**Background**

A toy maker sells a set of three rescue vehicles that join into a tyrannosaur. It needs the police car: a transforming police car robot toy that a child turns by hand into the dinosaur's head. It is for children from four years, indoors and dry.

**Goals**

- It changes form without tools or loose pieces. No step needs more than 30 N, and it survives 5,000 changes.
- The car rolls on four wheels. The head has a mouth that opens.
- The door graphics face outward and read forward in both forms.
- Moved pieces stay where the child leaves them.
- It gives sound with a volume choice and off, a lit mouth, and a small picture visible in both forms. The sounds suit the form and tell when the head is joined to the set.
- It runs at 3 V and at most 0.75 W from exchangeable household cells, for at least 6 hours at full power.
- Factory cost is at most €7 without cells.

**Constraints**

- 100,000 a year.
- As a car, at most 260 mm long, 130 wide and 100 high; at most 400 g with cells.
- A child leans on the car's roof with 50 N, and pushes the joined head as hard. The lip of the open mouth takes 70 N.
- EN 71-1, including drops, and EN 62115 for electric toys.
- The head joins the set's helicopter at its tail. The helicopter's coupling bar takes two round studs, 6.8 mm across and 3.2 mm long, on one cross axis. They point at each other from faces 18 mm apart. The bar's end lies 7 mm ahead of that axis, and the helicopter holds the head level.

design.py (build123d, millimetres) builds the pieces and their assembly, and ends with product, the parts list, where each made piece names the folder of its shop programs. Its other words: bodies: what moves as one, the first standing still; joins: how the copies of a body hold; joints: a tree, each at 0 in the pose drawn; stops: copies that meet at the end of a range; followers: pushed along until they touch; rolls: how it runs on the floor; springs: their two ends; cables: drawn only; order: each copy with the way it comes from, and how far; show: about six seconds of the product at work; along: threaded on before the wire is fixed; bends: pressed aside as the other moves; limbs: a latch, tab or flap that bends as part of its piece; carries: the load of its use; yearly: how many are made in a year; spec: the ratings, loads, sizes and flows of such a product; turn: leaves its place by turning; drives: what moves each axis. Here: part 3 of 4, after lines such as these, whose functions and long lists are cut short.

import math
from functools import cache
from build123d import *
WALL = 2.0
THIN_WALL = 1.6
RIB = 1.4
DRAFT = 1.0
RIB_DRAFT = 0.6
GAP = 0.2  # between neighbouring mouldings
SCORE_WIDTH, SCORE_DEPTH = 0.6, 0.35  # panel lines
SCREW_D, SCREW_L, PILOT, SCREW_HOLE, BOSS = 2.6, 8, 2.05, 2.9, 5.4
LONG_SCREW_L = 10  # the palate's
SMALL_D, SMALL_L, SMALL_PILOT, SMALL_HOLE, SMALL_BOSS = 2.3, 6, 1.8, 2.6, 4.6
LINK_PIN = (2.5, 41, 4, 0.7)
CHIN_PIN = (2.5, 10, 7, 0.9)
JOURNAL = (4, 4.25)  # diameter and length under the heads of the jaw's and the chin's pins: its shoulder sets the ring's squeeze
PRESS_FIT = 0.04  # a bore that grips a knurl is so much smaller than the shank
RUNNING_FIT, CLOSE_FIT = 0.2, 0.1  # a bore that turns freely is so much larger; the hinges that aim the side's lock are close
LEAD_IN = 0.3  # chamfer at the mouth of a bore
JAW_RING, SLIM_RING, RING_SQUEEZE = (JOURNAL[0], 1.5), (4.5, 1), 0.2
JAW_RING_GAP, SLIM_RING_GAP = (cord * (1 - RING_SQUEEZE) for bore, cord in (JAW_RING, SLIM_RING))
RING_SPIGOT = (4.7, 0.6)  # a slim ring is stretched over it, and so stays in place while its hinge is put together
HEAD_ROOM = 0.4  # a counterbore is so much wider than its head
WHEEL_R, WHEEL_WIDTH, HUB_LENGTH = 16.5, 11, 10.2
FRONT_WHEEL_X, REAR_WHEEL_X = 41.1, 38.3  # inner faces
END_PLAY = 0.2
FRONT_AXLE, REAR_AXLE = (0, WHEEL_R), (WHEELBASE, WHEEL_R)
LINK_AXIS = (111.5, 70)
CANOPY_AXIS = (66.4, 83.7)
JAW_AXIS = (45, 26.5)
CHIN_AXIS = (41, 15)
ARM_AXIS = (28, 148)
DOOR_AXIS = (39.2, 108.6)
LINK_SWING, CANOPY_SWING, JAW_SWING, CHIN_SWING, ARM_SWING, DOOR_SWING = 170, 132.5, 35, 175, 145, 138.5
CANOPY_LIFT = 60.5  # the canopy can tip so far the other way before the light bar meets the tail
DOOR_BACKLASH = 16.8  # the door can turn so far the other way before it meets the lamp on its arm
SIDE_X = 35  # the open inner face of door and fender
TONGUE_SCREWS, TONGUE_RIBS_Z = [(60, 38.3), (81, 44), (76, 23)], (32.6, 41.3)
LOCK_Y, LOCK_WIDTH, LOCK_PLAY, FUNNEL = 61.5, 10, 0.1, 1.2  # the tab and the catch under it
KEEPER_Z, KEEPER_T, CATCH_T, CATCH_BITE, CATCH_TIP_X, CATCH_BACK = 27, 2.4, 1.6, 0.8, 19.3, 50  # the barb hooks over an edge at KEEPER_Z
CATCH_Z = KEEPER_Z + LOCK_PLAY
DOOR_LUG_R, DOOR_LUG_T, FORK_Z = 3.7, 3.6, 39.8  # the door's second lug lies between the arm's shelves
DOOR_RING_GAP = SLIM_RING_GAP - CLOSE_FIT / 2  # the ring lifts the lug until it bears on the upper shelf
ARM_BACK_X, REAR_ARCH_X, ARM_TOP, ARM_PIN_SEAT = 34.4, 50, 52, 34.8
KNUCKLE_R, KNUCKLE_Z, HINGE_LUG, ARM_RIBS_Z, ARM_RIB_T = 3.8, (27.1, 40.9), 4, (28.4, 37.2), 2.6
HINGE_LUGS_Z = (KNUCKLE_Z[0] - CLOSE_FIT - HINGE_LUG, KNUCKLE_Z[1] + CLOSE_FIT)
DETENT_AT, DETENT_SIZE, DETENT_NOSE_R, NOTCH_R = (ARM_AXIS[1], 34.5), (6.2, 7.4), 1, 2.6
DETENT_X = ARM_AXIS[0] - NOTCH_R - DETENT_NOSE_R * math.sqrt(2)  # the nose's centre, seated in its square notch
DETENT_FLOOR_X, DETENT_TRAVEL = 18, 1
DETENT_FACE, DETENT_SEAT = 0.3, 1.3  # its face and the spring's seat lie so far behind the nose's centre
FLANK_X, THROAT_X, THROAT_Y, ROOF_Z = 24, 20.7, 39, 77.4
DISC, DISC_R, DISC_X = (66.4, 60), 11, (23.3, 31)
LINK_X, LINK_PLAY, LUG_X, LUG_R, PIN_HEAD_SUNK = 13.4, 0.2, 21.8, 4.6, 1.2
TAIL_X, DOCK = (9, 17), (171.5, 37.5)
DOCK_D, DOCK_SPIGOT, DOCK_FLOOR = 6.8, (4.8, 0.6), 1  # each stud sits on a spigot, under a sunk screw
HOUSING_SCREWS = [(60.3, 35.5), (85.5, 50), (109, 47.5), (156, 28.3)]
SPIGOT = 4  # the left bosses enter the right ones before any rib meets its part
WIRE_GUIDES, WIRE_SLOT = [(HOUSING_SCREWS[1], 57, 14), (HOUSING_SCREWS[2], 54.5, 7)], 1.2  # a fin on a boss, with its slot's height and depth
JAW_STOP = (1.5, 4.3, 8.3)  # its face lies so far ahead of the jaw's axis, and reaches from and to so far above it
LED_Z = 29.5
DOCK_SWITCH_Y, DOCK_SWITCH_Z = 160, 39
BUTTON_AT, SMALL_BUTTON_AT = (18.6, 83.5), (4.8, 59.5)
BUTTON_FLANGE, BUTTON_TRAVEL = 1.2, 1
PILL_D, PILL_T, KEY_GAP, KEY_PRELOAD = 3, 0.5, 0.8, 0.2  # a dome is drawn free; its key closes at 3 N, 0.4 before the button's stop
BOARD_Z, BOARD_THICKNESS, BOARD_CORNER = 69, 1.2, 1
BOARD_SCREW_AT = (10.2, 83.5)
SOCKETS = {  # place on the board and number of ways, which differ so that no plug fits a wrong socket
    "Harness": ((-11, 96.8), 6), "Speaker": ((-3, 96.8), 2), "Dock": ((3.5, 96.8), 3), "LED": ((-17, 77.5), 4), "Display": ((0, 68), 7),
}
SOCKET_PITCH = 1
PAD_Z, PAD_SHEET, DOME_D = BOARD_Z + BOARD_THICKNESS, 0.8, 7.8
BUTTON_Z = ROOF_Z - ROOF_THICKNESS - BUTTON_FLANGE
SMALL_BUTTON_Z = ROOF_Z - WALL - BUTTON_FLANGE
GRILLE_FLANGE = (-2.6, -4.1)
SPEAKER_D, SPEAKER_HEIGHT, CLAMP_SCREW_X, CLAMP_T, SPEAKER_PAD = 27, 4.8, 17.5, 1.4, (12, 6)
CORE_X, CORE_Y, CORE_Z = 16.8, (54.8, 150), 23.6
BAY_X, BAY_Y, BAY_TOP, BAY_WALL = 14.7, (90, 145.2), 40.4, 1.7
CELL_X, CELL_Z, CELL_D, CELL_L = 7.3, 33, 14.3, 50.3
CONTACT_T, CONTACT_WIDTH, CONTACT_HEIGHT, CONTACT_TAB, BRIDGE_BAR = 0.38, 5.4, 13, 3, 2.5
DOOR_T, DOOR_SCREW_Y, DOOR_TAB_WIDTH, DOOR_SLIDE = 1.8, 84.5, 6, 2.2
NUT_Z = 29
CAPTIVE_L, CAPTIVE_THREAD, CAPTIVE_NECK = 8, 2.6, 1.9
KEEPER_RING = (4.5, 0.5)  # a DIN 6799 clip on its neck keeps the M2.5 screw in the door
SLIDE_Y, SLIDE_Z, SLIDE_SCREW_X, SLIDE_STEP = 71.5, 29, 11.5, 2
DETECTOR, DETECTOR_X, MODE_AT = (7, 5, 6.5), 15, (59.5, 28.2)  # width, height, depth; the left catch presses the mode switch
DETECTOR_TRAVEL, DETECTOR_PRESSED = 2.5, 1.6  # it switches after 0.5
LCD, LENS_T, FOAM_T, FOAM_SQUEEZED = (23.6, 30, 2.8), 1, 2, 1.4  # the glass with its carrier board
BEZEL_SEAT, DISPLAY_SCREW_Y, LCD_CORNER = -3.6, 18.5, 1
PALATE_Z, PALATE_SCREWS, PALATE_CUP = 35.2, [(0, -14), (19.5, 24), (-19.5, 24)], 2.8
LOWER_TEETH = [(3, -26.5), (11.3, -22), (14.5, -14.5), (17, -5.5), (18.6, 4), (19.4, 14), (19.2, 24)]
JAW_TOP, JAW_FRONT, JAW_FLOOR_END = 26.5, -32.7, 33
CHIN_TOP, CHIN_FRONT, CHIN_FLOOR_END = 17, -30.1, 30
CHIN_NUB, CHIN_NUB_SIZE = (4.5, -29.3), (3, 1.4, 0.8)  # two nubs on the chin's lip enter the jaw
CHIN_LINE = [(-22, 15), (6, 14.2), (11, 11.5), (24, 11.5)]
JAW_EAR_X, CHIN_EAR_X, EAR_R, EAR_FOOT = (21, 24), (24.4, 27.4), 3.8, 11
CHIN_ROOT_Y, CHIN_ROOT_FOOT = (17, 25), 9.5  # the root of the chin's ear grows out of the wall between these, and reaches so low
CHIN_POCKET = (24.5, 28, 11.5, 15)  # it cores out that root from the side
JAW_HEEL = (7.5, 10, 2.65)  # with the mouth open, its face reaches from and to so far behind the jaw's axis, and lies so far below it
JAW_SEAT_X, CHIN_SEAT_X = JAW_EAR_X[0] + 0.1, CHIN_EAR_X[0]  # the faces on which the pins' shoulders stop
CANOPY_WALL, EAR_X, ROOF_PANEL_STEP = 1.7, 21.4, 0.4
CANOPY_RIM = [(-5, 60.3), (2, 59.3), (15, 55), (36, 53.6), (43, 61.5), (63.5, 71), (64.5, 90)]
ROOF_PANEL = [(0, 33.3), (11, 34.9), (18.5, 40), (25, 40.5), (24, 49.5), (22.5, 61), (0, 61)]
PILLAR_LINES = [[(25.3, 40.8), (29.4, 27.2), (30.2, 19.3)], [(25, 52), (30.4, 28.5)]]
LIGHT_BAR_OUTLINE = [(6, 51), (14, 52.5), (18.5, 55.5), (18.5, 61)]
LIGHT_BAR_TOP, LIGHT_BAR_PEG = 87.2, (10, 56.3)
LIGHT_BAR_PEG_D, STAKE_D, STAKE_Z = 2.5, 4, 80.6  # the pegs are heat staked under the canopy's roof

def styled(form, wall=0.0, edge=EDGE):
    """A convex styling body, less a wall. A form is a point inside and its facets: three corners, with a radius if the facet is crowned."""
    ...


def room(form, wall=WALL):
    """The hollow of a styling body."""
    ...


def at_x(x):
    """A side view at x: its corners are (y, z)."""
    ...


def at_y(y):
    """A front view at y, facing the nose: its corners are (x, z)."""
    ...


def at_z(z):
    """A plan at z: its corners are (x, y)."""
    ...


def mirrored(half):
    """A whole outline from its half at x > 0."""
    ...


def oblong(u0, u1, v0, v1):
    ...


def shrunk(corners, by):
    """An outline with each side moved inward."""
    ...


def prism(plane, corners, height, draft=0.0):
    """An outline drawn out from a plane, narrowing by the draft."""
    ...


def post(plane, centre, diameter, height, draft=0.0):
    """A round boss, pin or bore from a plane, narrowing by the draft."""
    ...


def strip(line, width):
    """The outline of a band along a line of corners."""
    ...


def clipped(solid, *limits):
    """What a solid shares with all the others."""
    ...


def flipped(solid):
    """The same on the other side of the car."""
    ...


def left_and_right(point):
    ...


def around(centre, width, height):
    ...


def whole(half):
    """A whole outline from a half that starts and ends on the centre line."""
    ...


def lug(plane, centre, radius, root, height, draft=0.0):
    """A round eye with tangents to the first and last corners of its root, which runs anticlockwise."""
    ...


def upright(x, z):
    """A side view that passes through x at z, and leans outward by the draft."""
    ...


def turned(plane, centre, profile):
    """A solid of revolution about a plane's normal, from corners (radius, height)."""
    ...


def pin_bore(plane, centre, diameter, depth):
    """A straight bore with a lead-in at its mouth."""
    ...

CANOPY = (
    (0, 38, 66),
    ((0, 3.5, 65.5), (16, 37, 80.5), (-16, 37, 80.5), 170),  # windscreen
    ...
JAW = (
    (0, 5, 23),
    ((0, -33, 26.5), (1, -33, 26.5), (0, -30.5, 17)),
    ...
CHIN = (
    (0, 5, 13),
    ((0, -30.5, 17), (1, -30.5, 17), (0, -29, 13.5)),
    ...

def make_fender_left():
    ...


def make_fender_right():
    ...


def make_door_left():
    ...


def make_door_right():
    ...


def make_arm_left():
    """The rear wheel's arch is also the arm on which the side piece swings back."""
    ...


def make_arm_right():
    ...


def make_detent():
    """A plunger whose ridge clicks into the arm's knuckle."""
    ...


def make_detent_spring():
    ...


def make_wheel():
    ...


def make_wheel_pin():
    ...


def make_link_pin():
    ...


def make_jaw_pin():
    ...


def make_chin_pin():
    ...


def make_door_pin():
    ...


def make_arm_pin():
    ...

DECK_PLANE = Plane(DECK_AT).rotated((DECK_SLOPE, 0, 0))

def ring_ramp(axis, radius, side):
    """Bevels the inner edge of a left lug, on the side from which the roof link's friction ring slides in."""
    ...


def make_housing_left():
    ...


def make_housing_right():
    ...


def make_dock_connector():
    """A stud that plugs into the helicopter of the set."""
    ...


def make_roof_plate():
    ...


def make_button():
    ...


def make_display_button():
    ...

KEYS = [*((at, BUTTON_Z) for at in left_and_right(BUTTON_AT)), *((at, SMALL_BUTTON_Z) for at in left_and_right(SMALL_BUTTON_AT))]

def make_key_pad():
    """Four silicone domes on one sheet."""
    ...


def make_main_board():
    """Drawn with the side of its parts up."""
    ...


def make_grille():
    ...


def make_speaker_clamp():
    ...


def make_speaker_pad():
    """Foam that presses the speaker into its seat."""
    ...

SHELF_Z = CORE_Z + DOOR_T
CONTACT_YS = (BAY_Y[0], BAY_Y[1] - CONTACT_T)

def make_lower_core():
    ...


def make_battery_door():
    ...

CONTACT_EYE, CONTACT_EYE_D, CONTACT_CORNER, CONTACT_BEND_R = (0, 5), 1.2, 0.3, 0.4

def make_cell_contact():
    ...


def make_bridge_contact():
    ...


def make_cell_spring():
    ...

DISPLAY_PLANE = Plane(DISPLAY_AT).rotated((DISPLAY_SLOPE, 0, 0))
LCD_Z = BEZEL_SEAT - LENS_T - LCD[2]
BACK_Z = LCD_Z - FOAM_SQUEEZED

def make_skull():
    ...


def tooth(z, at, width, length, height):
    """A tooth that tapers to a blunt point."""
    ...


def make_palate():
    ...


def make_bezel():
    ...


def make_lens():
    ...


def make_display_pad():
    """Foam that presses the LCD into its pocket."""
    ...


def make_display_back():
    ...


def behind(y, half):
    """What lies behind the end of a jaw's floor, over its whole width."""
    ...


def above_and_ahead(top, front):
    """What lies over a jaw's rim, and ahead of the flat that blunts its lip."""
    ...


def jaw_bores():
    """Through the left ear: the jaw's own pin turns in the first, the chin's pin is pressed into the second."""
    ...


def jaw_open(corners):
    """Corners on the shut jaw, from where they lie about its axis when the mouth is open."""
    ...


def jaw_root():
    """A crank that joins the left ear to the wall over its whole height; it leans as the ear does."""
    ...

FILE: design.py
def make_jaw():
    inner, outer = JAW_EAR_X
    with BuildPart() as jaw:
        add(styled(JAW))
        add([room(JAW), *above_and_ahead(JAW_TOP, JAW_FRONT), behind(JAW_FLOOR_END, 30)], mode=Mode.SUBTRACT)
        # ears, each with a boss for the chin's pin; when the mouth is open, a horn meets its block and a heel the hull's underside
        face, (ahead, low, high), (near, far, below) = upright(inner, EAR_FOOT), JAW_STOP, JAW_HEEL
        heel = [(50.5, CHIN_TOP), *jaw_open([(far, -below), (near, -below)])]
        ear = lug(face, JAW_AXIS, EAR_R, [(JAW_FLOOR_END, JAW_TOP), (JAW_FLOOR_END, CHIN_TOP), *heel], outer - inner)
        horn = prism(face, jaw_open([(-ahead, 0), (EAR_R - 0.3, -1), (EAR_R, 1.5), (1.4, high + 1), (-ahead, high + 1)]), outer - inner)
        boss = post(at_x(CHIN_SEAT_X), CHIN_AXIS, BOSS + 1, JOURNAL[1] - CHIN_PIN[1])
        ear = ear.fuse(jaw_root(), horn, lug(face, CHIN_AXIS, EAR_R, [(46, 18), (36.5, 18)], outer - inner), boss).cut(*jaw_bores())
        add([ear, flipped(ear)])
        for x, y in LOWER_TEETH:
            for at in left_and_right((x, y)):
                add(tooth(CHIN_TOP + WALL, at, 3.4, 6.4, 13.5))
        # opening in the floor, and notches for the chin's nubs
        add([prism(at_z(CHIN_TOP), around((x, y - 0.7), CHIN_NUB_SIZE[0] + 0.6, CHIN_NUB_SIZE[1] + 2), CHIN_NUB_SIZE[2] + GAP, 5) for x, y in left_and_right(CHIN_NUB)], mode=Mode.SUBTRACT)
        add(prism(at_z(CHIN_TOP), mirrored([(5, -8), (9, 24)]), WALL), mode=Mode.SUBTRACT)
    return jaw.part


def chin_bore():
    return pin_bore(at_x(CHIN_EAR_X[1] + 0.05), CHIN_AXIS, JOURNAL[0] + RUNNING_FIT, -4)


def chin_pocket():
    return prism(upright(CHIN_EAR_X[0], EAR_FOOT), oblong(*CHIN_POCKET), 4, -DRAFT)


def chin_ear():
    """The left ear, with a root that joins it to the wall over its whole height."""
    face, thickness = upright(CHIN_EAR_X[0], EAR_FOOT), CHIN_EAR_X[1] - CHIN_EAR_X[0]
    start, full = CHIN_ROOT_Y
    ear = lug(face, CHIN_AXIS, EAR_R + 0.6, [(full, CHIN_TOP), (full, CHIN_ROOT_FOOT), (CHIN_FLOOR_END + 1, CHIN_ROOT_FOOT)], thickness)
    underside = Plane(face.from_local_coords((0, CHIN_ROOT_FOOT, 0)), x_dir=face.z_dir, z_dir=face.y_dir)
    root = prism(underside, [(-5, start), (thickness, full), (thickness, CHIN_AXIS[0]), (-5, CHIN_AXIS[0])], 10)
    root = root.cut(room(CHIN, WALL / 2), *above_and_ahead(CHIN_TOP, CHIN_FRONT), behind(CHIN_FLOOR_END, 35))
    return ear.fuse(root).cut(chin_bore())


def make_chin():
    with BuildPart() as chin:
        add(styled(CHIN, edge=2.5))
        add([room(CHIN), *above_and_ahead(CHIN_TOP, CHIN_FRONT), behind(CHIN_FLOOR_END, 35)], mode=Mode.SUBTRACT)
        add([prism(at_z(CHIN_TOP), around(at, *CHIN_NUB_SIZE[:2]), CHIN_NUB_SIZE[2], 10) for at in left_and_right(CHIN_NUB)])
        # along each side the lower panel is set back
        panel = prism(at_x(12), [*CHIN_LINE, (CHIN_LINE[-1][0] - 0.3, 4), (CHIN_LINE[0][0] + 0.3, 4)], 20).cut(styled(CHIN, SCORE_DEPTH, 2.2))
        add([panel, flipped(panel)], mode=Mode.SUBTRACT)
        add([chin_ear(), flipped(chin_ear())])
        add([chin_pocket(), flipped(chin_pocket())], mode=Mode.SUBTRACT)
    return chin.part


# ---------------------------------------------------------------- canopy and roof link

LINK_LINE = [(CANOPY_AXIS[0] + 1, 82.1), (94.5, 81), (110.5, 72)]
LINK_KNUCKLE_R, FRONT_KNUCKLE_R, CANOPY_NOTCH_Z = 4.4, 3.3, 61.55


def link_bores():
    """The left halves of the two bores, and round each the groove that leaves a spigot for a friction ring."""
    bore, spigot, floor = (LINK_PIN[0] + RUNNING_FIT) / 2, RING_SPIGOT[0] / 2, LINK_X - RING_SPIGOT[1]
    hole = [(0, 0), (bore, 0), (bore + 0.12, LINK_X - LEAD_IN), (bore + 0.12 + LEAD_IN, LINK_X), (0, LINK_X)]
    return [turned(at_x(0), axis, profile) for axis in (LINK_AXIS, CANOPY_AXIS) for profile in (hole, oblong(spigot, spigot + SLIM_RING[1] + 0.3, floor, LINK_X))]


def make_roof_link():
    with BuildPart() as link:
        with BuildSketch(Plane.YZ):
            Polygon(*strip(LINK_LINE, 2.4), align=None)
            with Locations(LINK_AXIS):
                Circle(LINK_KNUCKLE_R)
                Rectangle(LINK_KNUCKLE_R, 3.2, align=(Align.MAX, Align.MIN))
            with Locations(CANOPY_AXIS):
                Circle(FRONT_KNUCKLE_R)
        extrude(amount=LINK_X, both=True)
        # a rib rests on the roof plate; a dimple lies over it
        add(prism(at_z(80.5), around((0, 90), 16, RIB), ROOF_Z - 80.5, DRAFT))
        add(post(at_z(81.7), (0, 90), 3.2, 2), mode=Mode.SUBTRACT)
        add([*link_bores(), *map(flipped, link_bores())], mode=Mode.SUBTRACT)
    return link.part


def canopy_trims():
    """All that lies under the canopy's rim, its notch over the snout, and the way of the roof link."""
    return [
        prism(at_x(-45), [*CANOPY_RIM, (100, 90), (100, 30), (-5, 30)], 90),
        prism(at_y(-5), mirrored([(17.5, 55), (13.5, CANOPY_NOTCH_Z)]), -14),
        prism(at_z(60), oblong(-LINK_X - LINK_PLAY, LINK_X + LINK_PLAY, 59.5, 80), 30),
    ]


def canopy_bores():
    """The pin's head bears on the left ear and its knurl sits in the right one, so it ties them against the rings' thrust."""
    bore, seat = (LINK_PIN[0] + RUNNING_FIT) / 2, (LINK_PIN[2] + HEAD_ROOM) / 2
    left = turned(at_x(0), CANOPY_AXIS, [(0, LINK_X), (bore, LINK_X), (bore, LUG_X - PIN_HEAD_SUNK), (seat, LUG_X - PIN_HEAD_SUNK), (seat, LUG_X), (0, LUG_X)])
    return left, post(at_x(-LINK_X), CANOPY_AXIS, LINK_PIN[0] - PRESS_FIT, -9)


def make_canopy():
    with BuildPart() as canopy:
        add(styled(CANOPY, edge=3))
        # two lines mark each pillar, and the roof is a raised panel
        for line in PILLAR_LINES:
            groove = prism(at_z(60), strip(line, SCORE_WIDTH / 2), 25).cut(styled(CANOPY, SCORE_DEPTH, 2.7))
            add([groove, flipped(groove)], mode=Mode.SUBTRACT)
        add(clipped(styled(CANOPY, -ROOF_PANEL_STEP, 3.4), prism(at_z(66), whole(ROOF_PANEL), 20, DRAFT)))
        # a raised band along the lower rim
        band = [(-5, 63.6), (3, 63.4), (15, 59.6), (40, 58), (40, 45), (-5, 45)]
        add(clipped(styled(CANOPY, -0.5, 3.5), prism(at_x(-45), band, 90)))
        for cutter in (room(CANOPY, CANOPY_WALL), *canopy_trims()):
            add(cutter, mode=Mode.SUBTRACT)
        ear = lug(at_x(LINK_X + LINK_PLAY), CANOPY_AXIS, 3.5, [(61.6, 82), (61.6, 79.8)], EAR_X - LINK_X - LINK_PLAY)
        ear = ear.cut(ring_ramp(CANOPY_AXIS, 3.5, (1, 0)))
        add([ear, flipped(ear)])
        add([*canopy_bores(), *(post(at_z(78), at, LIGHT_BAR_PEG_D + CLOSE_FIT, 8) for at in left_and_right(LIGHT_BAR_PEG))], mode=Mode.SUBTRACT)
    return canopy.part


def light_bar_body(wall=0.0):
    return prism(at_z(79), shrunk(mirrored(LIGHT_BAR_OUTLINE), wall - 0.5), LIGHT_BAR_TOP - 79 - wall, 6)


def light_bar_blank(staked=False):
    """As moulded, each peg is longer by the volume of the head that is melted from it."""
    with BuildPart() as bar:
        add(light_bar_body())
        fillet(bar.edges().group_by(Axis.Z)[-1], 1)
        # flutes over the top and down the front
        for at in GridLocations(2.6, 0, 11, 1):
            add(prism(at_z(83), around((at.position.X, 54.5), 0.7, 11), 6, -DRAFT).cut(light_bar_body(0.4)), mode=Mode.SUBTRACT)
        add([light_bar_body(1.5), room(CANOPY, -ROOF_PANEL_STEP)], mode=Mode.SUBTRACT)
        for at in left_and_right(LIGHT_BAR_PEG):
            head = clipped(post(at_z(STAKE_Z), at, STAKE_D, 3), room(CANOPY, CANOPY_WALL))
            spare = 0 if staked else head.volume * (1 - (LIGHT_BAR_PEG_D / STAKE_D) ** 2) / (math.pi * LIGHT_BAR_PEG_D**2 / 4)
            add(post(at_z(LIGHT_BAR_TOP - 1), at, LIGHT_BAR_PEG_D + 0.1, STAKE_Z - spare - LIGHT_BAR_TOP + 1, RIB_DRAFT))
            if staked:
                add(head)
    return bar.part


def make_light_bar():
    with BuildPart() as bar:
        add(light_bar_blank(staked=True))
    return bar.part


# ---------------------------------------------------------------- bought parts


def revolved(profile):
    with BuildPart() as part:
        with BuildSketch(Plane.XZ):
            Polygon(*profile, align=None)
        revolve(axis=Axis.Z)
    return part.part


def cross_head_screw(diameter, length, head, height, point):
    with BuildPart() as screw:
        add(revolved([(0, -length), (point[0], -length), (diameter / 2, point[1] - length), (diameter / 2, 0), (head / 2, 0), (head / 2, 0.55 * height), (head / 3, height), (0, height)]))
        with Locations((0, 0, height)), PolarLocations(0, 2, angular_range=180):
            Box(head / 2, head / 9, height, mode=Mode.SUBTRACT)
    return screw.part


def make_screw():
    return cross_head_screw(SCREW_D, SCREW_L, 4.9, 2.16, (0.25, 2.08))


def make_long_screw():
    return cross_head_screw(SCREW_D, LONG_SCREW_L, 4.9, 2.16, (0.25, 2.08))


def make_small_screw():
    return cross_head_screw(SMALL_D, SMALL_L, 4.4, 1.91, (0.25, 1.84))


def make_door_screw():
    with BuildPart() as screw:
        add(cross_head_screw(2.5, CAPTIVE_L, 5, 2.1, (0.95, 0.3)))
        add(revolved(oblong(CAPTIVE_NECK / 2, 2, CAPTIVE_THREAD - CAPTIVE_L, 0)), mode=Mode.SUBTRACT)
    return screw.part


def make_nut():
    with BuildPart() as nut:
        with BuildSketch():
            RegularPolygon(2.5, 6, major_radius=False)
            Circle(1.25, mode=Mode.SUBTRACT)
        extrude(amount=2)
    return nut.part


def o_ring(bore, cord):
    with BuildPart() as ring:
        Torus((bore + cord) / 2, cord / 2)
    return ring.part


def make_jaw_ring():
    return o_ring(*JAW_RING)


def make_slim_ring():
    return o_ring(*SLIM_RING)


def make_keeper_ring():
    outside, thickness = KEEPER_RING
    with BuildPart() as clip:
        with BuildSketch():
            Circle(outside / 2)
            Circle(CAPTIVE_NECK / 2, mode=Mode.SUBTRACT)
            Polygon((0, 0.8), (0, -0.8), (outside / 2, -0.95), (outside / 2, 0.95), align=None, mode=Mode.SUBTRACT)
        extrude(amount=thickness)
    return clip.part


def make_pill():
    return revolved(oblong(0, PILL_D / 2, 0, PILL_T))


def make_cell():
    radius = CELL_D / 2
    return revolved([(0, 0), (radius - 0.4, 0), (radius, 0.5), (radius, 48.6), (radius - 0.4, 49.1), (2.55, 49.1), (2.55, CELL_L), (0, CELL_L)])


def make_led():
    with BuildPart() as led:
        add(revolved([(0, 0), (1.9, 0), (1.9, 1), (1.5, 1), (1.5, 3.66), (1.1, 4.7), (0.15, 5.16), (0, 5.16)]))
        with Locations((1.25, 0, -2), (-1.25, 0, -2)):
            Box(0.5, 0.5, 4)
    return led.part


SPEAKER_TAGS = [(2.5, -9.5), (-2.5, -9.5)]


def make_speaker():
    radius = SPEAKER_D / 2
    with BuildPart() as speaker:
        add(revolved([(0, -0.5), (4, -1.2), (radius - 1.5, -0.4), (radius - 1.5, 0), (radius, 0), (radius, -1.6), (7, -3), (6.5, -3), (6.5, -SPEAKER_HEIGHT), (0, -SPEAKER_HEIGHT)]))
        with Locations(*((*at, -2.6) for at in SPEAKER_TAGS)):
            Box(2.4, 2.4, 1.6)
    return speaker.part


def make_lcd():
    with BuildPart() as lcd:
        Box(*LCD, align=(Align.CENTER, Align.CENTER, Align.MIN))
    return lcd.part


def make_slide_switch():
    """Its face is on z = 0, its two ears are cranked up to their bosses, and its tags point up."""
    with BuildPart() as switch:
        Box(16, 7, 6, align=(Align.CENTER, Align.CENTER, Align.MIN))
        with BuildSketch(at_z(2)):
            SlotCenterToCenter(2 * SLIDE_SCREW_X, 5.4)
            with Locations(*left_and_right((SLIDE_SCREW_X, 0))):
                Circle(SMALL_HOLE / 2, mode=Mode.SUBTRACT)
        extrude(amount=0.6)
        with Locations((0, 0, 7.2)), GridLocations(3, 3.6, 4, 2):
            Box(1.2, 0.4, 2.4)
        Box(3 + 2 * SLIDE_STEP, 3.1, 3.1, mode=Mode.SUBTRACT)
        with Locations((0, 0, 2.5)):
            Box(5 + 2 * SLIDE_STEP, 4.6, 2.1, mode=Mode.SUBTRACT)
    return switch.part


def make_slide_knob():
    with BuildPart() as knob:
        with Locations((0, 0, 2.5)):
            Box(5, 4.5, 2)
        with Locations((0, 0, -1.25)):
            Box(3, 3, 5.5)
    return knob.part


def make_detector():
    """A detection switch: its face is on z = 0, and its tags are at the back."""
    width, height, depth = DETECTOR
    with BuildPart() as switch:
        Box(width, height, depth, align=(Align.CENTER, Align.CENTER, Align.MAX))
        with Locations((1.5, 0, -depth - 1), (-1.5, 0, -depth - 1)):
            Box(0.8, 0.4, 2)
        Cylinder(0.95, 4, mode=Mode.SUBTRACT)
        with Locations((0, 0, -1)):
            Cylinder(1.55, 1.5 + DETECTOR_TRAVEL, align=(Align.CENTER, Align.CENTER, Align.MAX), mode=Mode.SUBTRACT)
    return switch.part


def make_plunger():
    """The detection switch's plunger, drawn out."""
    tip = CATCH_TIP_X - DETECTOR_X + DETECTOR_PRESSED
    return revolved([(0, -2.5), (1.5, -2.5), (1.5, -1), (0.9, -1), (0.9, tip - 0.3), (0.6, tip), (0, tip)])


SOCKET_HEIGHT, PLUG_SEAT, PLUG_HEIGHT = 4.25, 1.2, 5


def socket(ways):
    """JST SH header, top entry; the plug's room lies to one side, which keys it."""
    with BuildPart() as header:
        Box(ways * SOCKET_PITCH + 2, 2.9, SOCKET_HEIGHT, align=(Align.CENTER, Align.CENTER, Align.MIN))
        with Locations((0, 0.15, PLUG_SEAT)):
            Box(ways * SOCKET_PITCH + 0.6, 1.8, SOCKET_HEIGHT, align=(Align.CENTER, Align.CENTER, Align.MIN), mode=Mode.SUBTRACT)
    return header.part


def plug(ways):
    with BuildPart() as housing:
        with Locations((0, 0.15, PLUG_SEAT)):
            Box(ways * SOCKET_PITCH + 0.6 + PRESS_FIT, 1.8 + PRESS_FIT, PLUG_HEIGHT, align=(Align.CENTER, Align.CENTER, Align.MIN))
        with Locations((0, 0.15, SOCKET_HEIGHT + 0.2)):
            Box(ways * SOCKET_PITCH + 2, 2.8, PLUG_SEAT + PLUG_HEIGHT - SOCKET_HEIGHT - 0.2, align=(Align.CENTER, Align.CENTER, Align.MIN))
    return housing.part


def make_harness_socket():
    return socket(SOCKETS["Harness"][1])


def make_harness_plug():
    return plug(SOCKETS["Harness"][1])


def make_speaker_socket():
    return socket(SOCKETS["Speaker"][1])


def make_speaker_plug():
    return plug(SOCKETS["Speaker"][1])


def make_dock_socket():
    return socket(SOCKETS["Dock"][1])


def make_dock_plug():
    return plug(SOCKETS["Dock"][1])


def make_led_socket():
    return socket(SOCKETS["LED"][1])


def make_led_plug():
    return plug(SOCKETS["LED"][1])


def make_display_socket():
    return socket(SOCKETS["Display"][1])


def make_display_plug():
    return plug(SOCKETS["Display"][1])


# ---------------------------------------------------------------- assembly


def facing(point, way, x_dir=None):
    """Places a part with its z axis along a way."""
    return Location(Plane(point, x_dir=x_dir, z_dir=way))


LEFT, RIGHT, UP, DOWN, FORE, AFT = (1, 0, 0), (-1, 0, 0), (0, 0, 1), (0, 0, -1), (0, -1, 0), (0, 1, 0)
SIDES = (1, -1)
WHEELS = [(s, x, axle) for x, axle in ((FRONT_WHEEL_X, FRONT_AXLE), (REAR_WHEEL_X, REAR_AXLE)) for s in SIDES]
JAW_PIVOTS = [(s, x + JOURNAL[1], axis) for x, axis in ((JAW_SEAT_X, JAW_AXIS), (CHIN_SEAT_X, CHIN_AXIS)) for s in SIDES]  # under the heads
BOARD_PLACE = Location((0, 0, PAD_Z), (0, 180, 0))
CLAMP_Z = GRILLE_FLANGE[1] - SPEAKER_HEIGHT - FOAM_SQUEEZED - CLAMP_T
SOCKET_PLACES = {name: BOARD_PLACE * Location((*at, BOARD_THICKNESS)) for name, (at, ways) in SOCKETS.items()}

if __name__ == "__main__":
    on_deck, on_display = DECK_PLANE.location, DISPLAY_PLANE.location
    screw, long_screw, small_screw, wheel, cell = make_screw(), make_long_screw(), make_small_screw(), make_wheel(), make_cell()
    jaw_ring, slim_ring, detent_spring = make_jaw_ring(), make_slim_ring(), make_detent_spring()
    wheel_pin, link_pin, jaw_pin, arm_pin = make_wheel_pin(), make_link_pin(), make_jaw_pin(), make_arm_pin()
    cell_contact, spring, detector, plunger = make_cell_contact(), make_cell_spring(), make_detector(), make_plunger()
    assembly = Compound(children=[
        Location() * make_housing_left(),  # Housing left-1
        Location() * make_housing_right(),  # Housing right-1
        *[facing((-SPIGOT - WALL, *at), RIGHT) * screw for at in HOUSING_SCREWS],  # Housing screw
        *[facing((s * TAIL_X[0], *DOCK), (-s, 0, 0)) * make_dock_connector() for s in SIDES],  # Dock connector
        *[facing((s * (TAIL_X[0] - DOCK_FLOOR), *DOCK), (-s, 0, 0)) * small_screw for s in SIDES],  # Dock screw
        *[facing((s * DETENT_X, *DETENT_AT), (s, 0, 0), AFT) * make_detent() for s in SIDES],  # Detent
        *[facing((s * DETENT_FLOOR_X, *DETENT_AT), (s, 0, 0)) * detent_spring for s in SIDES],  # Detent spring
        facing((0, THROAT_Y + 2.35, LED_Z), FORE, LEFT) * make_led(),  # Mouth LED-1
        facing((0, DOCK_SWITCH_Y, DOCK_SWITCH_Z), AFT, LEFT) * detector,  # Dock switch-1
        facing((0, DOCK_SWITCH_Y, DOCK_SWITCH_Z), AFT, LEFT) * plunger,  # Dock plunger-1
        Location() * make_lower_core(),  # Lower core-1
        *[facing((s * CELL_X, CONTACT_YS[0] + CONTACT_T, BAY_TOP), FORE, LEFT) * cell_contact for s in SIDES],  # Cell contact
        facing((0, CONTACT_YS[1], BAY_TOP), AFT, RIGHT) * make_bridge_contact(),  # Bridge contact-1
        facing((CELL_X, CONTACT_YS[0] + CONTACT_T, CELL_Z), AFT) * spring,  # Cell spring-1
        facing((-CELL_X, CONTACT_YS[1], CELL_Z), FORE) * spring,  # Cell spring-2
        facing((CELL_X, CONTACT_YS[1] - CELL_L, CELL_Z), AFT) * cell,  # Cell-1
        facing((-CELL_X, CONTACT_YS[0] + CONTACT_T + CELL_L, CELL_Z), FORE) * cell,  # Cell-2
        Location() * make_battery_door(),  # Battery door-1
        facing((0, DOOR_SCREW_Y, CORE_Z), DOWN) * make_door_screw(),  # Door screw-1
        Location((0, DOOR_SCREW_Y, SHELF_Z)) * make_keeper_ring(),  # Keeper ring-1
        Location((0, DOOR_SCREW_Y, NUT_Z)) * make_nut(),  # Door nut-1
        Location((0, SLIDE_Y, SLIDE_Z)) * make_slide_switch(),  # Slide switch-1
        Location((0, SLIDE_Y, SLIDE_Z)) * make_slide_knob(),  # Slide knob-1
        *[Location((s * SLIDE_SCREW_X, SLIDE_Y, SLIDE_Z + 2.6)) * small_screw for s in SIDES],  # Switch screw
        facing((DETECTOR_X, *MODE_AT), LEFT, AFT) * detector,  # Mode switch-1
        facing((DETECTOR_X - DETECTOR_PRESSED, *MODE_AT), LEFT, AFT) * plunger,  # Mode plunger-1
        Location() * make_roof_plate(),  # Roof plate-1
        *[Location((*at, BUTTON_Z)) * make_button() for at in left_and_right(BUTTON_AT)],  # Button
        *[Location((*at, SMALL_BUTTON_Z)) * make_display_button() for at in left_and_right(SMALL_BUTTON_AT)],  # Display button
        Location() * make_key_pad(),  # Key pad-1
        *[Location((*at, PAD_Z + KEY_GAP)) * make_pill() for at, top in KEYS],  # Contact pill
        BOARD_PLACE * make_main_board(),  # Main board-1
        *[facing((*at, BOARD_Z), DOWN) * small_screw for at in left_and_right(BOARD_SCREW_AT)],  # Board screw
        SOCKET_PLACES["Harness"] * make_harness_socket(),  # Harness socket-1
        SOCKET_PLACES["Harness"] * make_harness_plug(),  # Harness plug-1
        SOCKET_PLACES["Speaker"] * make_speaker_socket(),  # Speaker socket-1
        SOCKET_PLACES["Speaker"] * make_speaker_plug(),  # Speaker plug-1
        SOCKET_PLACES["Dock"] * make_dock_socket(),  # Dock socket-1
        SOCKET_PLACES["Dock"] * make_dock_plug(),  # Dock plug-1
        SOCKET_PLACES["LED"] * make_led_socket(),  # LED socket-1
        SOCKET_PLACES["LED"] * make_led_plug(),  # LED plug-1
        SOCKET_PLACES["Display"] * make_display_socket(),  # Display socket-1
        SOCKET_PLACES["Display"] * make_display_plug(),  # Display plug-1
        on_deck * make_grille(),  # Grille-1
        on_deck * Location((0, 0, GRILLE_FLANGE[1])) * make_speaker(),  # Speaker-1
        on_deck * Location((0, 0, GRILLE_FLANGE[1] - SPEAKER_HEIGHT - FOAM_T)) * make_speaker_pad(),  # Speaker pad-1
        on_deck * Location((0, 0, CLAMP_Z)) * make_speaker_clamp(),  # Speaker clamp-1
        *[on_deck * facing((s * CLAMP_SCREW_X, 0, CLAMP_Z), DOWN) * small_screw for s in SIDES],  # Speaker screw
        Location() * make_skull(),  # Skull-1
        *[facing((s * (DISC_X[0] + THIN_WALL), *DISC), (s, 0, 0)) * screw for s in SIDES],  # Skull screw
        Location() * make_palate(),  # Palate-1
        *[facing((*at, PALATE_Z + PALATE_CUP), DOWN) * long_screw for at in PALATE_SCREWS],  # Palate screw
        on_display * make_bezel(),  # Bezel-1
        on_display * Location((0, 0, BEZEL_SEAT - LENS_T)) * make_lens(),  # Lens-1
        on_display * Location((0, 0, LCD_Z)) * make_lcd(),  # LCD-1
        on_display * Location((0, 0, LCD_Z - FOAM_T)) * make_display_pad(),  # Display pad-1
        on_display * Location((0, 0, BACK_Z - CLAMP_T)) * make_display_back(),  # Display back-1
        *[on_display * facing((0, s * DISPLAY_SCREW_Y, BACK_Z - CLAMP_T), DOWN) * small_screw for s in SIDES],  # Display screw
        Location() * make_jaw(),  # Jaw-1
        Location() * make_chin(),  # Chin-1
        *[facing((s * (x - JAW_RING_GAP / 2), *axis), (s, 0, 0)) * jaw_ring for s, x, axis in JAW_PIVOTS],  # Jaw ring
        *[facing((s * x, *axis), (s, 0, 0)) * jaw_pin for s, x, axis in JAW_PIVOTS[:2]],  # Jaw pin
        *[facing((s * x, *axis), (s, 0, 0)) * make_chin_pin() for s, x, axis in JAW_PIVOTS[2:]],  # Chin pin
        Location() * make_roof_link(),  # Roof link-1
        Location() * make_canopy(),  # Canopy-1
        Location() * make_light_bar(),  # Light bar-1
        *[facing((s * (LINK_X + LINK_PLAY - SLIM_RING_GAP / 2), *axis), LEFT) * slim_ring for axis in (LINK_AXIS, CANOPY_AXIS) for s in SIDES],  # Link ring
        *[facing((LUG_X - PIN_HEAD_SUNK, *axis), LEFT) * link_pin for axis in (LINK_AXIS, CANOPY_AXIS)],  # Link pin
        Location() * make_arm_left(),  # Arm left-1
        Location() * make_arm_right(),  # Arm right-1
        *[facing((*at, HINGE_LUGS_Z[0]), DOWN) * arm_pin for at in left_and_right(ARM_AXIS)],  # Arm pin
        *[Location((*at, FORK_Z - DOOR_RING_GAP / 2)) * slim_ring for at in left_and_right(DOOR_AXIS)],  # Door ring
        *[facing((*at, ARM_PIN_SEAT), DOWN) * make_door_pin() for at in left_and_right(DOOR_AXIS)],  # Door pin
        Location() * make_door_left(),  # Door left-1
        Location() * make_door_right(),  # Door right-1

        Location() * make_fender_left(),  # Fender left-1
        Location() * make_fender_right(),  # Fender right-1
        *[facing((s * SIDE_X, *at), (-s, 0, 0)) * screw for s in SIDES for at in TONGUE_SCREWS],  # Fender screw
        *[facing((s * x, *axle), (s, 0, 0), UP) * wheel for s, x, axle in WHEELS],  # Wheel
        *[facing((s * (x + HUB_LENGTH + END_PLAY), *axle), (s, 0, 0)) * wheel_pin for s, x, axle in WHEELS],  # Wheel pin
    ])

# ---------------------------------------------------------------- product

BLACK, BLUE, GREY, RED = "#17181a plastic", "#1537c4 plastic", "#8b8d8c plastic", "#d41a28 plastic"


def made(material, finish, *names, **more):
    return {name: {"folder": name.lower().replace(" ", "_"), "material": material, "finish": finish, **more} for name in names}


def bought(what, *names, **more):
    return {name: {"bought": what, **more} for name in names}


def copies(name, *numbers):
    return [f"{name}-{n}" for n in numbers]


def hinge(name, on, moves, at, axis, **more):
    return {"name": name, "type": "hinge", "on": on, "moves": moves, "at": list(at), "axis": list(axis), **more}


def slide(name, at, axis, travel, **more):
    return {"name": name, "type": "slide", "on": "core", "moves": name, "at": list(at), "axis": list(axis), "range": travel, **more}


def stop(joint, at, *between):
    return {"joint": joint, "at": at, "between": list(between)}


def put(names, way=None, travel=20):
    return {"put": [names] if isinstance(names, str) else names, **({"from": list(way), "travel": travel} if way else {})}


def group(name, *steps):
    return {"group": name, "steps": list(steps)}


def lead(colour, start, end, *between, d=0.8):
    """A stranded wire inside the core, from (point, way) to (point, way) through points between."""
    points = [Vector(start[0]), *map(Vector, between), Vector(end[0])]
    ways = [Vector(start[1]), *((after - before).normalized() for before, after in zip(points, points[2:])), Vector(end[1])]
    return {"d": d, "finish": colour if colour == "steel" else f"{colour} plastic", "through": [["core", [round(v, 2) for v in p], [round(v, 3) for v in way]] for p, way in zip(points, ways)]}


PLUG_Z = BOARD_Z - PLUG_SEAT - PLUG_HEIGHT


def pin_x(name, number):
    at, ways = SOCKETS[name]
    return ((ways + 1) / 2 - number) * SOCKET_PITCH - at[0]


def from_plug(name, number):
    return (pin_x(name, number), SOCKETS[name][0][1] + 0.15, PLUG_Z), DOWN


def forward(number):
    """The way of a lead from the harness plug through the front wire guide."""
    (y, _), z, depth = WIRE_GUIDES[0]
    return [(pin_x("Harness", number), *p) for p in ((y + 7, z + 0.5), (y + 2, z), (y, z), (y - 2, z))]


def rearward(x):
    """The way of a lead through the rear wire guide."""
    (y, _), z, depth = WIRE_GUIDES[1]
    return [(x, *p) for p in ((y - 2, z), (y, z), (y + 2, z))]


def slide_tag(x, row):
    return (x, SLIDE_Y + 1.8 * row, SLIDE_Z + 8.4), DOWN


def contact_tag(side):
    return side * CELL_X, BAY_Y[0] - CONTACT_EYE[1] + BAY_WALL + 0.5, BAY_TOP + BAY_WALL + CONTACT_BEND_R + CONTACT_T


DECK_UP = tuple(DECK_PLANE.z_dir)
DECK_DOWN, DISPLAY_DOWN = tuple(-DECK_PLANE.z_dir), tuple(-DISPLAY_PLANE.z_dir)
TAG_END = DETECTOR[2] + 2
CATCH_BEND = 3.8  # degrees that lift the barb over the edge of its slot
HANDS = (("left", 1, 1), ("right", -1, 2))
KEY_NAMES = (("voice button", "Button-1"), ("light button", "Button-2"), ("left display button", "Display button-1"), ("right display button", "Display button-2"))

product = {
    "name": "Transforming police car, the head of a tyrannosaur",
    "yearly": 100000,
    "pieces": {
        **made("ABS", BLACK, "Housing left", "Housing right", "Roof plate", "Lower core", "Battery door", "Speaker clamp", "Display back"),
        **made("ABS", BLACK, "Fender left", "Fender right", "Door left", "Door right", "Wheel"),
        **made("ABS", BLUE, "Skull", "Chin", "Roof link", "Grille", "Display button", "Arm left", "Arm right"),
        **made("ABS", GREY, "Jaw", "Palate"),
        **made("ABS", "#3a3d42 plastic", "Bezel"),
        **made("ABS", RED, "Button"),
        **made("ABS", "#2fa043 plastic", "Dock connector"),
        **made("ABS", "clear", "Canopy"),
        **made("PC", "clear", "Lens"),
        **made("PC", "#c8323c plastic", "Light bar", set=True),
        **made("acetal (POM)", "white plastic", "Detent"),
        **made("silicone", "grey rubber", "Key pad"),
        **made("foam", "black foam", "Display pad", "Speaker pad"),
        **made("cold-heading steel C10C", "nickel", "Wheel pin", "Link pin", "Jaw pin", "Chin pin", "Arm pin", "Door pin"),
        **made("steel DC01", "nickel", "Cell contact", "Bridge contact", set=True),
        **made("spring steel", "nickel", "Cell spring", "Detent spring"),
        **made("FR4", "green", "Main board"),
        **bought("TAPPING 2.6x8", "Housing screw", "Skull screw", "Fender screw"),
        **bought("TAPPING 2.6x10", "Palate screw"),
        **bought("TAPPING 2.3x6", "Board screw", "Switch screw", "Speaker screw", "Display screw", "Dock screw"),
        **bought(
            "captive pan head screw M2.5 x 8 with a neck, cross recess", "Door screw", finish="nickel", material="steel", grams=0.5,
            threads=[{"male": True, "d": 2.5, "pitch": 0.45, "from": [0, 0, CAPTIVE_THREAD - CAPTIVE_L], "to": [0, 0, -CAPTIVE_L]}],
        ),
        **bought("ISO4032 M2.5", "Door nut"),
        **bought("DIN6799 1.9", "Keeper ring"),
        **bought("ORING 4x1.5", "Jaw ring"),
        **bought("ORING 4.5x1", "Link ring", "Door ring"),
        **bought("carbon contact pill 3 x 0.5, conductive silicone", "Contact pill", finish="black rubber", material="silicone", grams=0.01),
        **bought("CELL AA", "Cell", grams=23),
        **bought("LED 3", "Mouth LED"),
        **bought("speaker 27 mm, 8 ohm 0.25 W", "Speaker", finish="black plastic", material="steel", grams=6),
        **bought("LCD module 1.05 inch, 48 x 64 dots, on a carrier board with its booster capacitors and lead, 3 V", "LCD", finish="#7f887d plastic", material="glass", grams=4.5),
        **bought("slide switch 2P3T, 0.3 A", "Slide switch", finish="steel", material="steel", grams=1.6),
        **bought("slide switch 2P3T, 0.3 A", "Slide knob", finish="black plastic", material="PA6", grams=0.1),
        **bought("detection switch 10 mA, plunger with return spring", "Mode switch", "Dock switch", finish="black plastic", material="PA6", grams=0.3),
        **bought("detection switch 10 mA, plunger with return spring", "Mode plunger", "Dock plunger", finish="black plastic", material="PA6", grams=0.04),
        **{
            f"{name} {part}": {"bought": what, "finish": "white plastic", "material": "PA6", "grams": 0.1}
            for name, (at, ways) in SOCKETS.items()
            for part, what in (("socket", f"JST SH header BM{ways:02}B-SRSS-TB, 1 A"), ("plug", f"JST SH plug SHR-{ways:02}V-S, 1 A"))
        },
    },
    "bodies": {
        "core": ["Housing left-1"],
        "roof link": ["Roof link-1", *copies("Link ring", 1, 2, 3, 4)],
        "canopy": ["Canopy-1", "Light bar-1", "Link pin-2"],
        "jaw": ["Jaw-1", *copies("Chin pin", 1, 2), *copies("Jaw ring", 3, 4)],
        "chin": ["Chin-1"],
        **{f"{hand} arm": [f"Arm {hand}-1", f"Wheel pin-{n + 2}", f"Door pin-{n}"] for hand, s, n in HANDS},
        **{f"{hand} detent": [f"Detent-{n}"] for hand, s, n in HANDS},
        **{f"{hand} side": [f"Door {hand}-1", f"Fender {hand}-1", f"Door ring-{n}", f"Wheel pin-{n}", *copies("Fender screw", 3 * n - 2, 3 * n - 1, 3 * n)] for hand, s, n in HANDS},
        **{f"{hand} front wheel": [f"Wheel-{n}"] for hand, s, n in HANDS},
        **{f"{hand} rear wheel": [f"Wheel-{n + 2}"] for hand, s, n in HANDS},
        **{name: [copy] for name, copy in KEY_NAMES},
        "volume": ["Slide knob-1"],
        "mode plunger": ["Mode plunger-1"],
        "dock plunger": ["Dock plunger-1"],
    },
    "joins": [
        *([f"Wheel pin-{n}", f"Fender {hand}-1", "press"] for hand, s, n in HANDS),
        *([f"Wheel pin-{n + 2}", f"Arm {hand}-1", "press"] for hand, s, n in HANDS),
        *([f"Arm pin-{n}", f"Housing {hand}-1", "press"] for hand, s, n in HANDS),
        *([f"Door pin-{n}", f"Arm {hand}-1", "press"] for hand, s, n in HANDS),
        *([f"Jaw pin-{n}", f"Housing {hand}-1", "press"] for hand, s, n in HANDS),
        *([f"Chin pin-{n}", "Jaw-1", "press"] for hand, s, n in HANDS),
        ["Link pin-1", "Housing right-1", "press"],
        ["Link pin-2", "Canopy-1", "press"],
        ["Light bar-1", "Canopy-1", "stake"],
        ["Keeper ring-1", "Door screw-1", "snap"],
        ["Speaker pad-1", "Speaker-1", "glue"],  # the foam is self-adhesive
        *([pill, "Key pad-1", "overmould"] for pill in copies("Contact pill", 1, 2, 3, 4)),
        # a contact's tabs are folded over the bay's wall, not headed like a stake
        *([contact, "Lower core-1", "stake"] for contact in (*copies("Cell contact", 1, 2), "Bridge contact-1")),
        ["Cell spring-1", "Cell contact-1", "solder"],
        ["Cell spring-2", "Bridge contact-1", "solder"],
        *([f"{name} socket-1", "Main board-1", "solder"] for name in SOCKETS),
        # a plug is held by its header's friction lock, and can be pulled by hand
        *([f"{name} plug-1", f"{name} socket-1", "press"] for name in SOCKETS),
    ],
    "joints": [
        hinge("roof link", "core", "roof link", (0, *LINK_AXIS), RIGHT, range=[0, LINK_SWING], holds_by=["Link ring-1", "Housing left-1"]),
        hinge("canopy", "roof link", "canopy", (0, *CANOPY_AXIS), LEFT, range=[-CANOPY_LIFT, CANOPY_SWING], after={"roof link": LINK_SWING}, holds_by=["Link ring-3", "Canopy-1"]),
        hinge("mouth", "core", "jaw", (0, *JAW_AXIS), LEFT, range=[0, JAW_SWING], holds_by=["Jaw ring-1", "Jaw-1"], lifted=True),
        hinge("chin", "jaw", "chin", (0, *CHIN_AXIS), LEFT, range=[0, CHIN_SWING], holds_by=["Jaw ring-3", "Chin-1"], lifted=True),
        *(
            hinge(f"{hand} arm", "core", f"{hand} arm", (s * ARM_AXIS[0], ARM_AXIS[1], sum(KNUCKLE_Z) / 2), (0, 0, s), range=[0, ARM_SWING],
                  after={f"{hand} catch": CATCH_BEND}, holds_by=[f"Detent-{n}", f"Arm {hand}-1"])
            for hand, s, n in HANDS
        ),
        *(
            hinge(f"{hand} side", f"{hand} arm", f"{hand} side", (s * DOOR_AXIS[0], DOOR_AXIS[1], ARM_TOP), (0, 0, -s), range=[-DOOR_BACKLASH, DOOR_SWING],
                  after={f"{hand} arm": ARM_SWING, f"{hand} catch": CATCH_BEND}, holds_by=[f"Door ring-{n}", f"Arm {hand}-1"])
            for hand, s, n in HANDS
        ),
        *(hinge(f"{hand} front wheel", f"{hand} side", f"{hand} front wheel", (s * FRONT_WHEEL_X, *FRONT_AXLE), LEFT) for hand, s, n in HANDS),
        *(hinge(f"{hand} rear wheel", f"{hand} arm", f"{hand} rear wheel", (s * REAR_WHEEL_X, *REAR_AXLE), LEFT) for hand, s, n in HANDS),
        *(slide(name, (*at, z), DOWN, [0, BUTTON_TRAVEL]) for (name, copy), (at, z) in zip(KEY_NAMES[:2], KEYS)),
        *(slide(name, (*at, z), DOWN, [0, BUTTON_TRAVEL], after={"roof link": LINK_SWING}) for (name, copy), (at, z) in zip(KEY_NAMES[2:], KEYS[2:])),
        *(slide(f"{hand} detent", (s * DETENT_X, *DETENT_AT), (-s, 0, 0), [0, DETENT_TRAVEL]) for hand, s, n in HANDS),
        slide("volume", (0, SLIDE_Y, SLIDE_Z), LEFT, [-SLIDE_STEP, SLIDE_STEP], holds_by=["Slide knob-1", "Slide switch-1"]),
        slide("mode plunger", (DETECTOR_X, *MODE_AT), LEFT, [DETECTOR_PRESSED - DETECTOR_TRAVEL, DETECTOR_PRESSED]),
        slide("dock plunger", (0, DOCK_SWITCH_Y, DOCK_SWITCH_Z), FORE, [0, DETECTOR_TRAVEL]),
    ],
    "drives": [],  # a child's hand moves every axis
    "limbs": [
        {
            "name": f"{hand} catch", "of": f"Fender {hand}-1", "at": [s * (SIDE_X - 0.5), LOCK_Y, CATCH_Z + CATCH_T / 2], "axis": [0, s, 0], "range": [0, CATCH_BEND],
            "box": [[x, LOCK_Y + k * (LOCK_WIDTH / 2 + 0.6), CATCH_Z + CATCH_T / 2 + k * 2] for x, k in zip(sorted((s * (CATCH_TIP_X - 0.5), s * (SIDE_X - 0.5))), (-1, 1))],
        }
        for hand, s, n in HANDS
    ],
    "stops": [
        stop("roof link", 0, "Roof link-1", "Roof plate-1"),
        stop("roof link", LINK_SWING, "Roof link-1", "Housing left-1"),
        stop("mouth", 0, "Jaw-1", "Palate-1"),
        stop("mouth", JAW_SWING, "Jaw-1", "Housing left-1"),
        stop("chin", 0, "Chin-1", "Jaw-1"),
        stop("chin", CHIN_SWING, "Chin-1", "Battery door-1"),
        *(stop(f"{hand} arm", 0, f"Fender {hand}-1", f"Housing {hand}-1") for hand, s, n in HANDS),
        *(stop(f"{hand} detent", DETENT_TRAVEL, f"Detent-{n}", f"Housing {hand}-1") for hand, s, n in HANDS),
        *(stop(name, BUTTON_TRAVEL, copy, "Main board-1") for name, copy in KEY_NAMES),
        *(stop(f"{hand} arm", ARM_SWING, f"Arm {hand}-1", f"Housing {hand}-1") for hand, s, n in HANDS),
        *(stop(f"{hand} side", -DOOR_BACKLASH, f"Door {hand}-1", f"Arm {hand}-1") for hand, s, n in HANDS),
        *(stop(f"{hand} side", DOOR_SWING, f"Fender {hand}-1", f"Housing {hand}-1") for hand, s, n in HANDS),
    ],
    "followers": [
        {"joint": "mode plunger", "between": ["Mode plunger-1", "left catch"], "toward": 1},
        *({"joint": f"{hand} detent", "between": [f"Detent-{n}", f"Arm {hand}-1"], "toward": -1} for hand, s, n in HANDS),
    ],
    "springs": [
        {"copy": f"Detent spring-{n}", "from": ["core", [s * DETENT_FLOOR_X, *DETENT_AT]], "to": [f"{hand} detent", [s * (DETENT_X - DETENT_SEAT), *DETENT_AT]]}
        for hand, s, n in HANDS
    ],
    "bends": [["Key pad-1", copy] for name, copy in KEY_NAMES],
    "rolls": {"along": list(FORE), "wheels": [[f"{hand} {end} wheel", f"Wheel-{n + k}"] for end, k in (("front", 0), ("rear", 2)) for hand, s, n in HANDS]},
    # One rail: 3 V, 0.25 A at most, from two LR6 cells in series. The slide switch lies in the plus lead, then the board's
    # resettable fuse F1 (0.5 A), which D2 trips if the cells are reversed. There is no motor.
    # In each row of the slide switch the second tag is the common one; the first is off, the third quiet and the fourth loud.
    # Each unit comes to the line with its leads soldered on and a plug of its own. Harness plug, of the lower core: 1, 2 mode switch;
    # 3, 5 the slide switch's second pole, closed for loud; 4 the switched plus; 6 cells' minus. Speaker plug: driven by Q1.
    # Dock plug: 1, 2 docking switch. LED plug: 1, 2 mouth LED, driven by Q2. Display plug: supply, reset and serial lines of the LCD.
    # The four buttons close contacts on the board itself. No lead crosses a joint.
    "cables": [
        lead(
            "blue", from_plug("Harness", 1), ((DETECTOR_X - TAG_END, MODE_AT[0] + 1.5, MODE_AT[1]), LEFT),
            *forward(1), (12, 77, 51), (9, 70, 43), (5.3, 66, 37), (3.6, 64.6, 31.5), (3.9, 62, 28.7),
        ),
        lead(
            "blue", from_plug("Harness", 2), ((DETECTOR_X - TAG_END, MODE_AT[0] - 1.5, MODE_AT[1]), LEFT),
            *forward(2), (11, 77, 51), (7.8, 70, 43), (4, 66, 37), (2.5, 64.6, 31.5), (2.6, 60.3, 28.5),
        ),
        lead("yellow", from_plug("Harness", 3), slide_tag(4.5, -1), *forward(3), (9.6, 77, 51), (5.6, 71, 43.5)),
        lead("red", from_plug("Harness", 4), slide_tag(1.5, 1), *forward(4), (8, 78, 51), (2.8, 74.3, 43.5)),
        lead("black", from_plug("Harness", 5), slide_tag(-1.5, -1), *forward(5), (6.5, 77, 52), (0.5, 71, 44)),
        lead("black", from_plug("Harness", 6), (contact_tag(1), (0, -0.8, -0.6)), (8.2, 96, 54), (7.5, 92.5, 47.3)),
        *(
            lead(
                "white", from_plug("Speaker", n), (tuple(DECK_PLANE.from_local_coords((*at, GRILLE_FLANGE[1] - 3.4))), DECK_UP),
                (x - 1, 100.5, 56.3), *rearward(x), (x / 2 + at[0] / 2, 117, 50.5), (at[0], 122.5, 47),
            )
            for n, x, at in zip((1, 2), (6, 5), SPEAKER_TAGS)
        ),
        *(
            lead(
                "green", from_plug("Dock", n), ((tag, DOCK_SWITCH_Y - TAG_END, DOCK_SWITCH_Z), DOWN),
                (x - 4.5, 100.5, 56.3), *rearward(x), (x - 2, 116, 47), (tag, 126, 43.6), (tag, 136, 43.1), (tag, 148, 43.8),
            )
            for n, x, tag in ((1, 4, 1.5), (2, 3, -1.5))
        ),
        *(
            lead(
                colour, from_plug("LED", n), ((leg, THROAT_Y + 6.35, LED_Z), FORE),
                (x + 12, 77, 50), (x + 8, 68, 43), (x + 3, 64.5, 36.5), (x + 0.5, 61.5, 31.6), (x - 1, 55.5, 30.8), (leg, 50, 29.6),
            )
            for colour, n, x, leg in (("orange", 1, 5.5, 1.25), ("brown", 2, 4.5, -1.25))
        ),
        lead("red", (contact_tag(-1), (0, -0.9, 0.436)), slide_tag(-1.5, 1), (-7, 82, 44), (-4, 76, 42.5)),
        lead("steel", (slide_tag(1.5, 1)[0], LEFT), (slide_tag(4.5, 1)[0], LEFT), d=0.5),  # a bare link: power is on for quiet and for loud
        lead(  # long enough to be plugged in with the skull held off the housing; seven leads of 0.4 are drawn as one
            "white", (tuple(DISPLAY_PLANE.from_local_coords((6.7, LCD[1] / 2, LCD_Z + 0.7))), tuple(DISPLAY_PLANE.y_dir)), (from_plug("Display", 4)[0], UP),
            (6.7, 46.5, 64), (8, 47, 56), (10.5, 44, 47), (4, 43, 41), (-6, 44, 43), (-6, 47, 52.5), (-2, 54, 57), (-0.5, 63.5, 56.5), d=1.2,
        ),
    ],
    "order": [
        group("minus contact", put("Cell contact-1"), put("Cell spring-1", AFT)),
        group("bridge", put("Bridge contact-1"), put("Cell spring-2", FORE)),
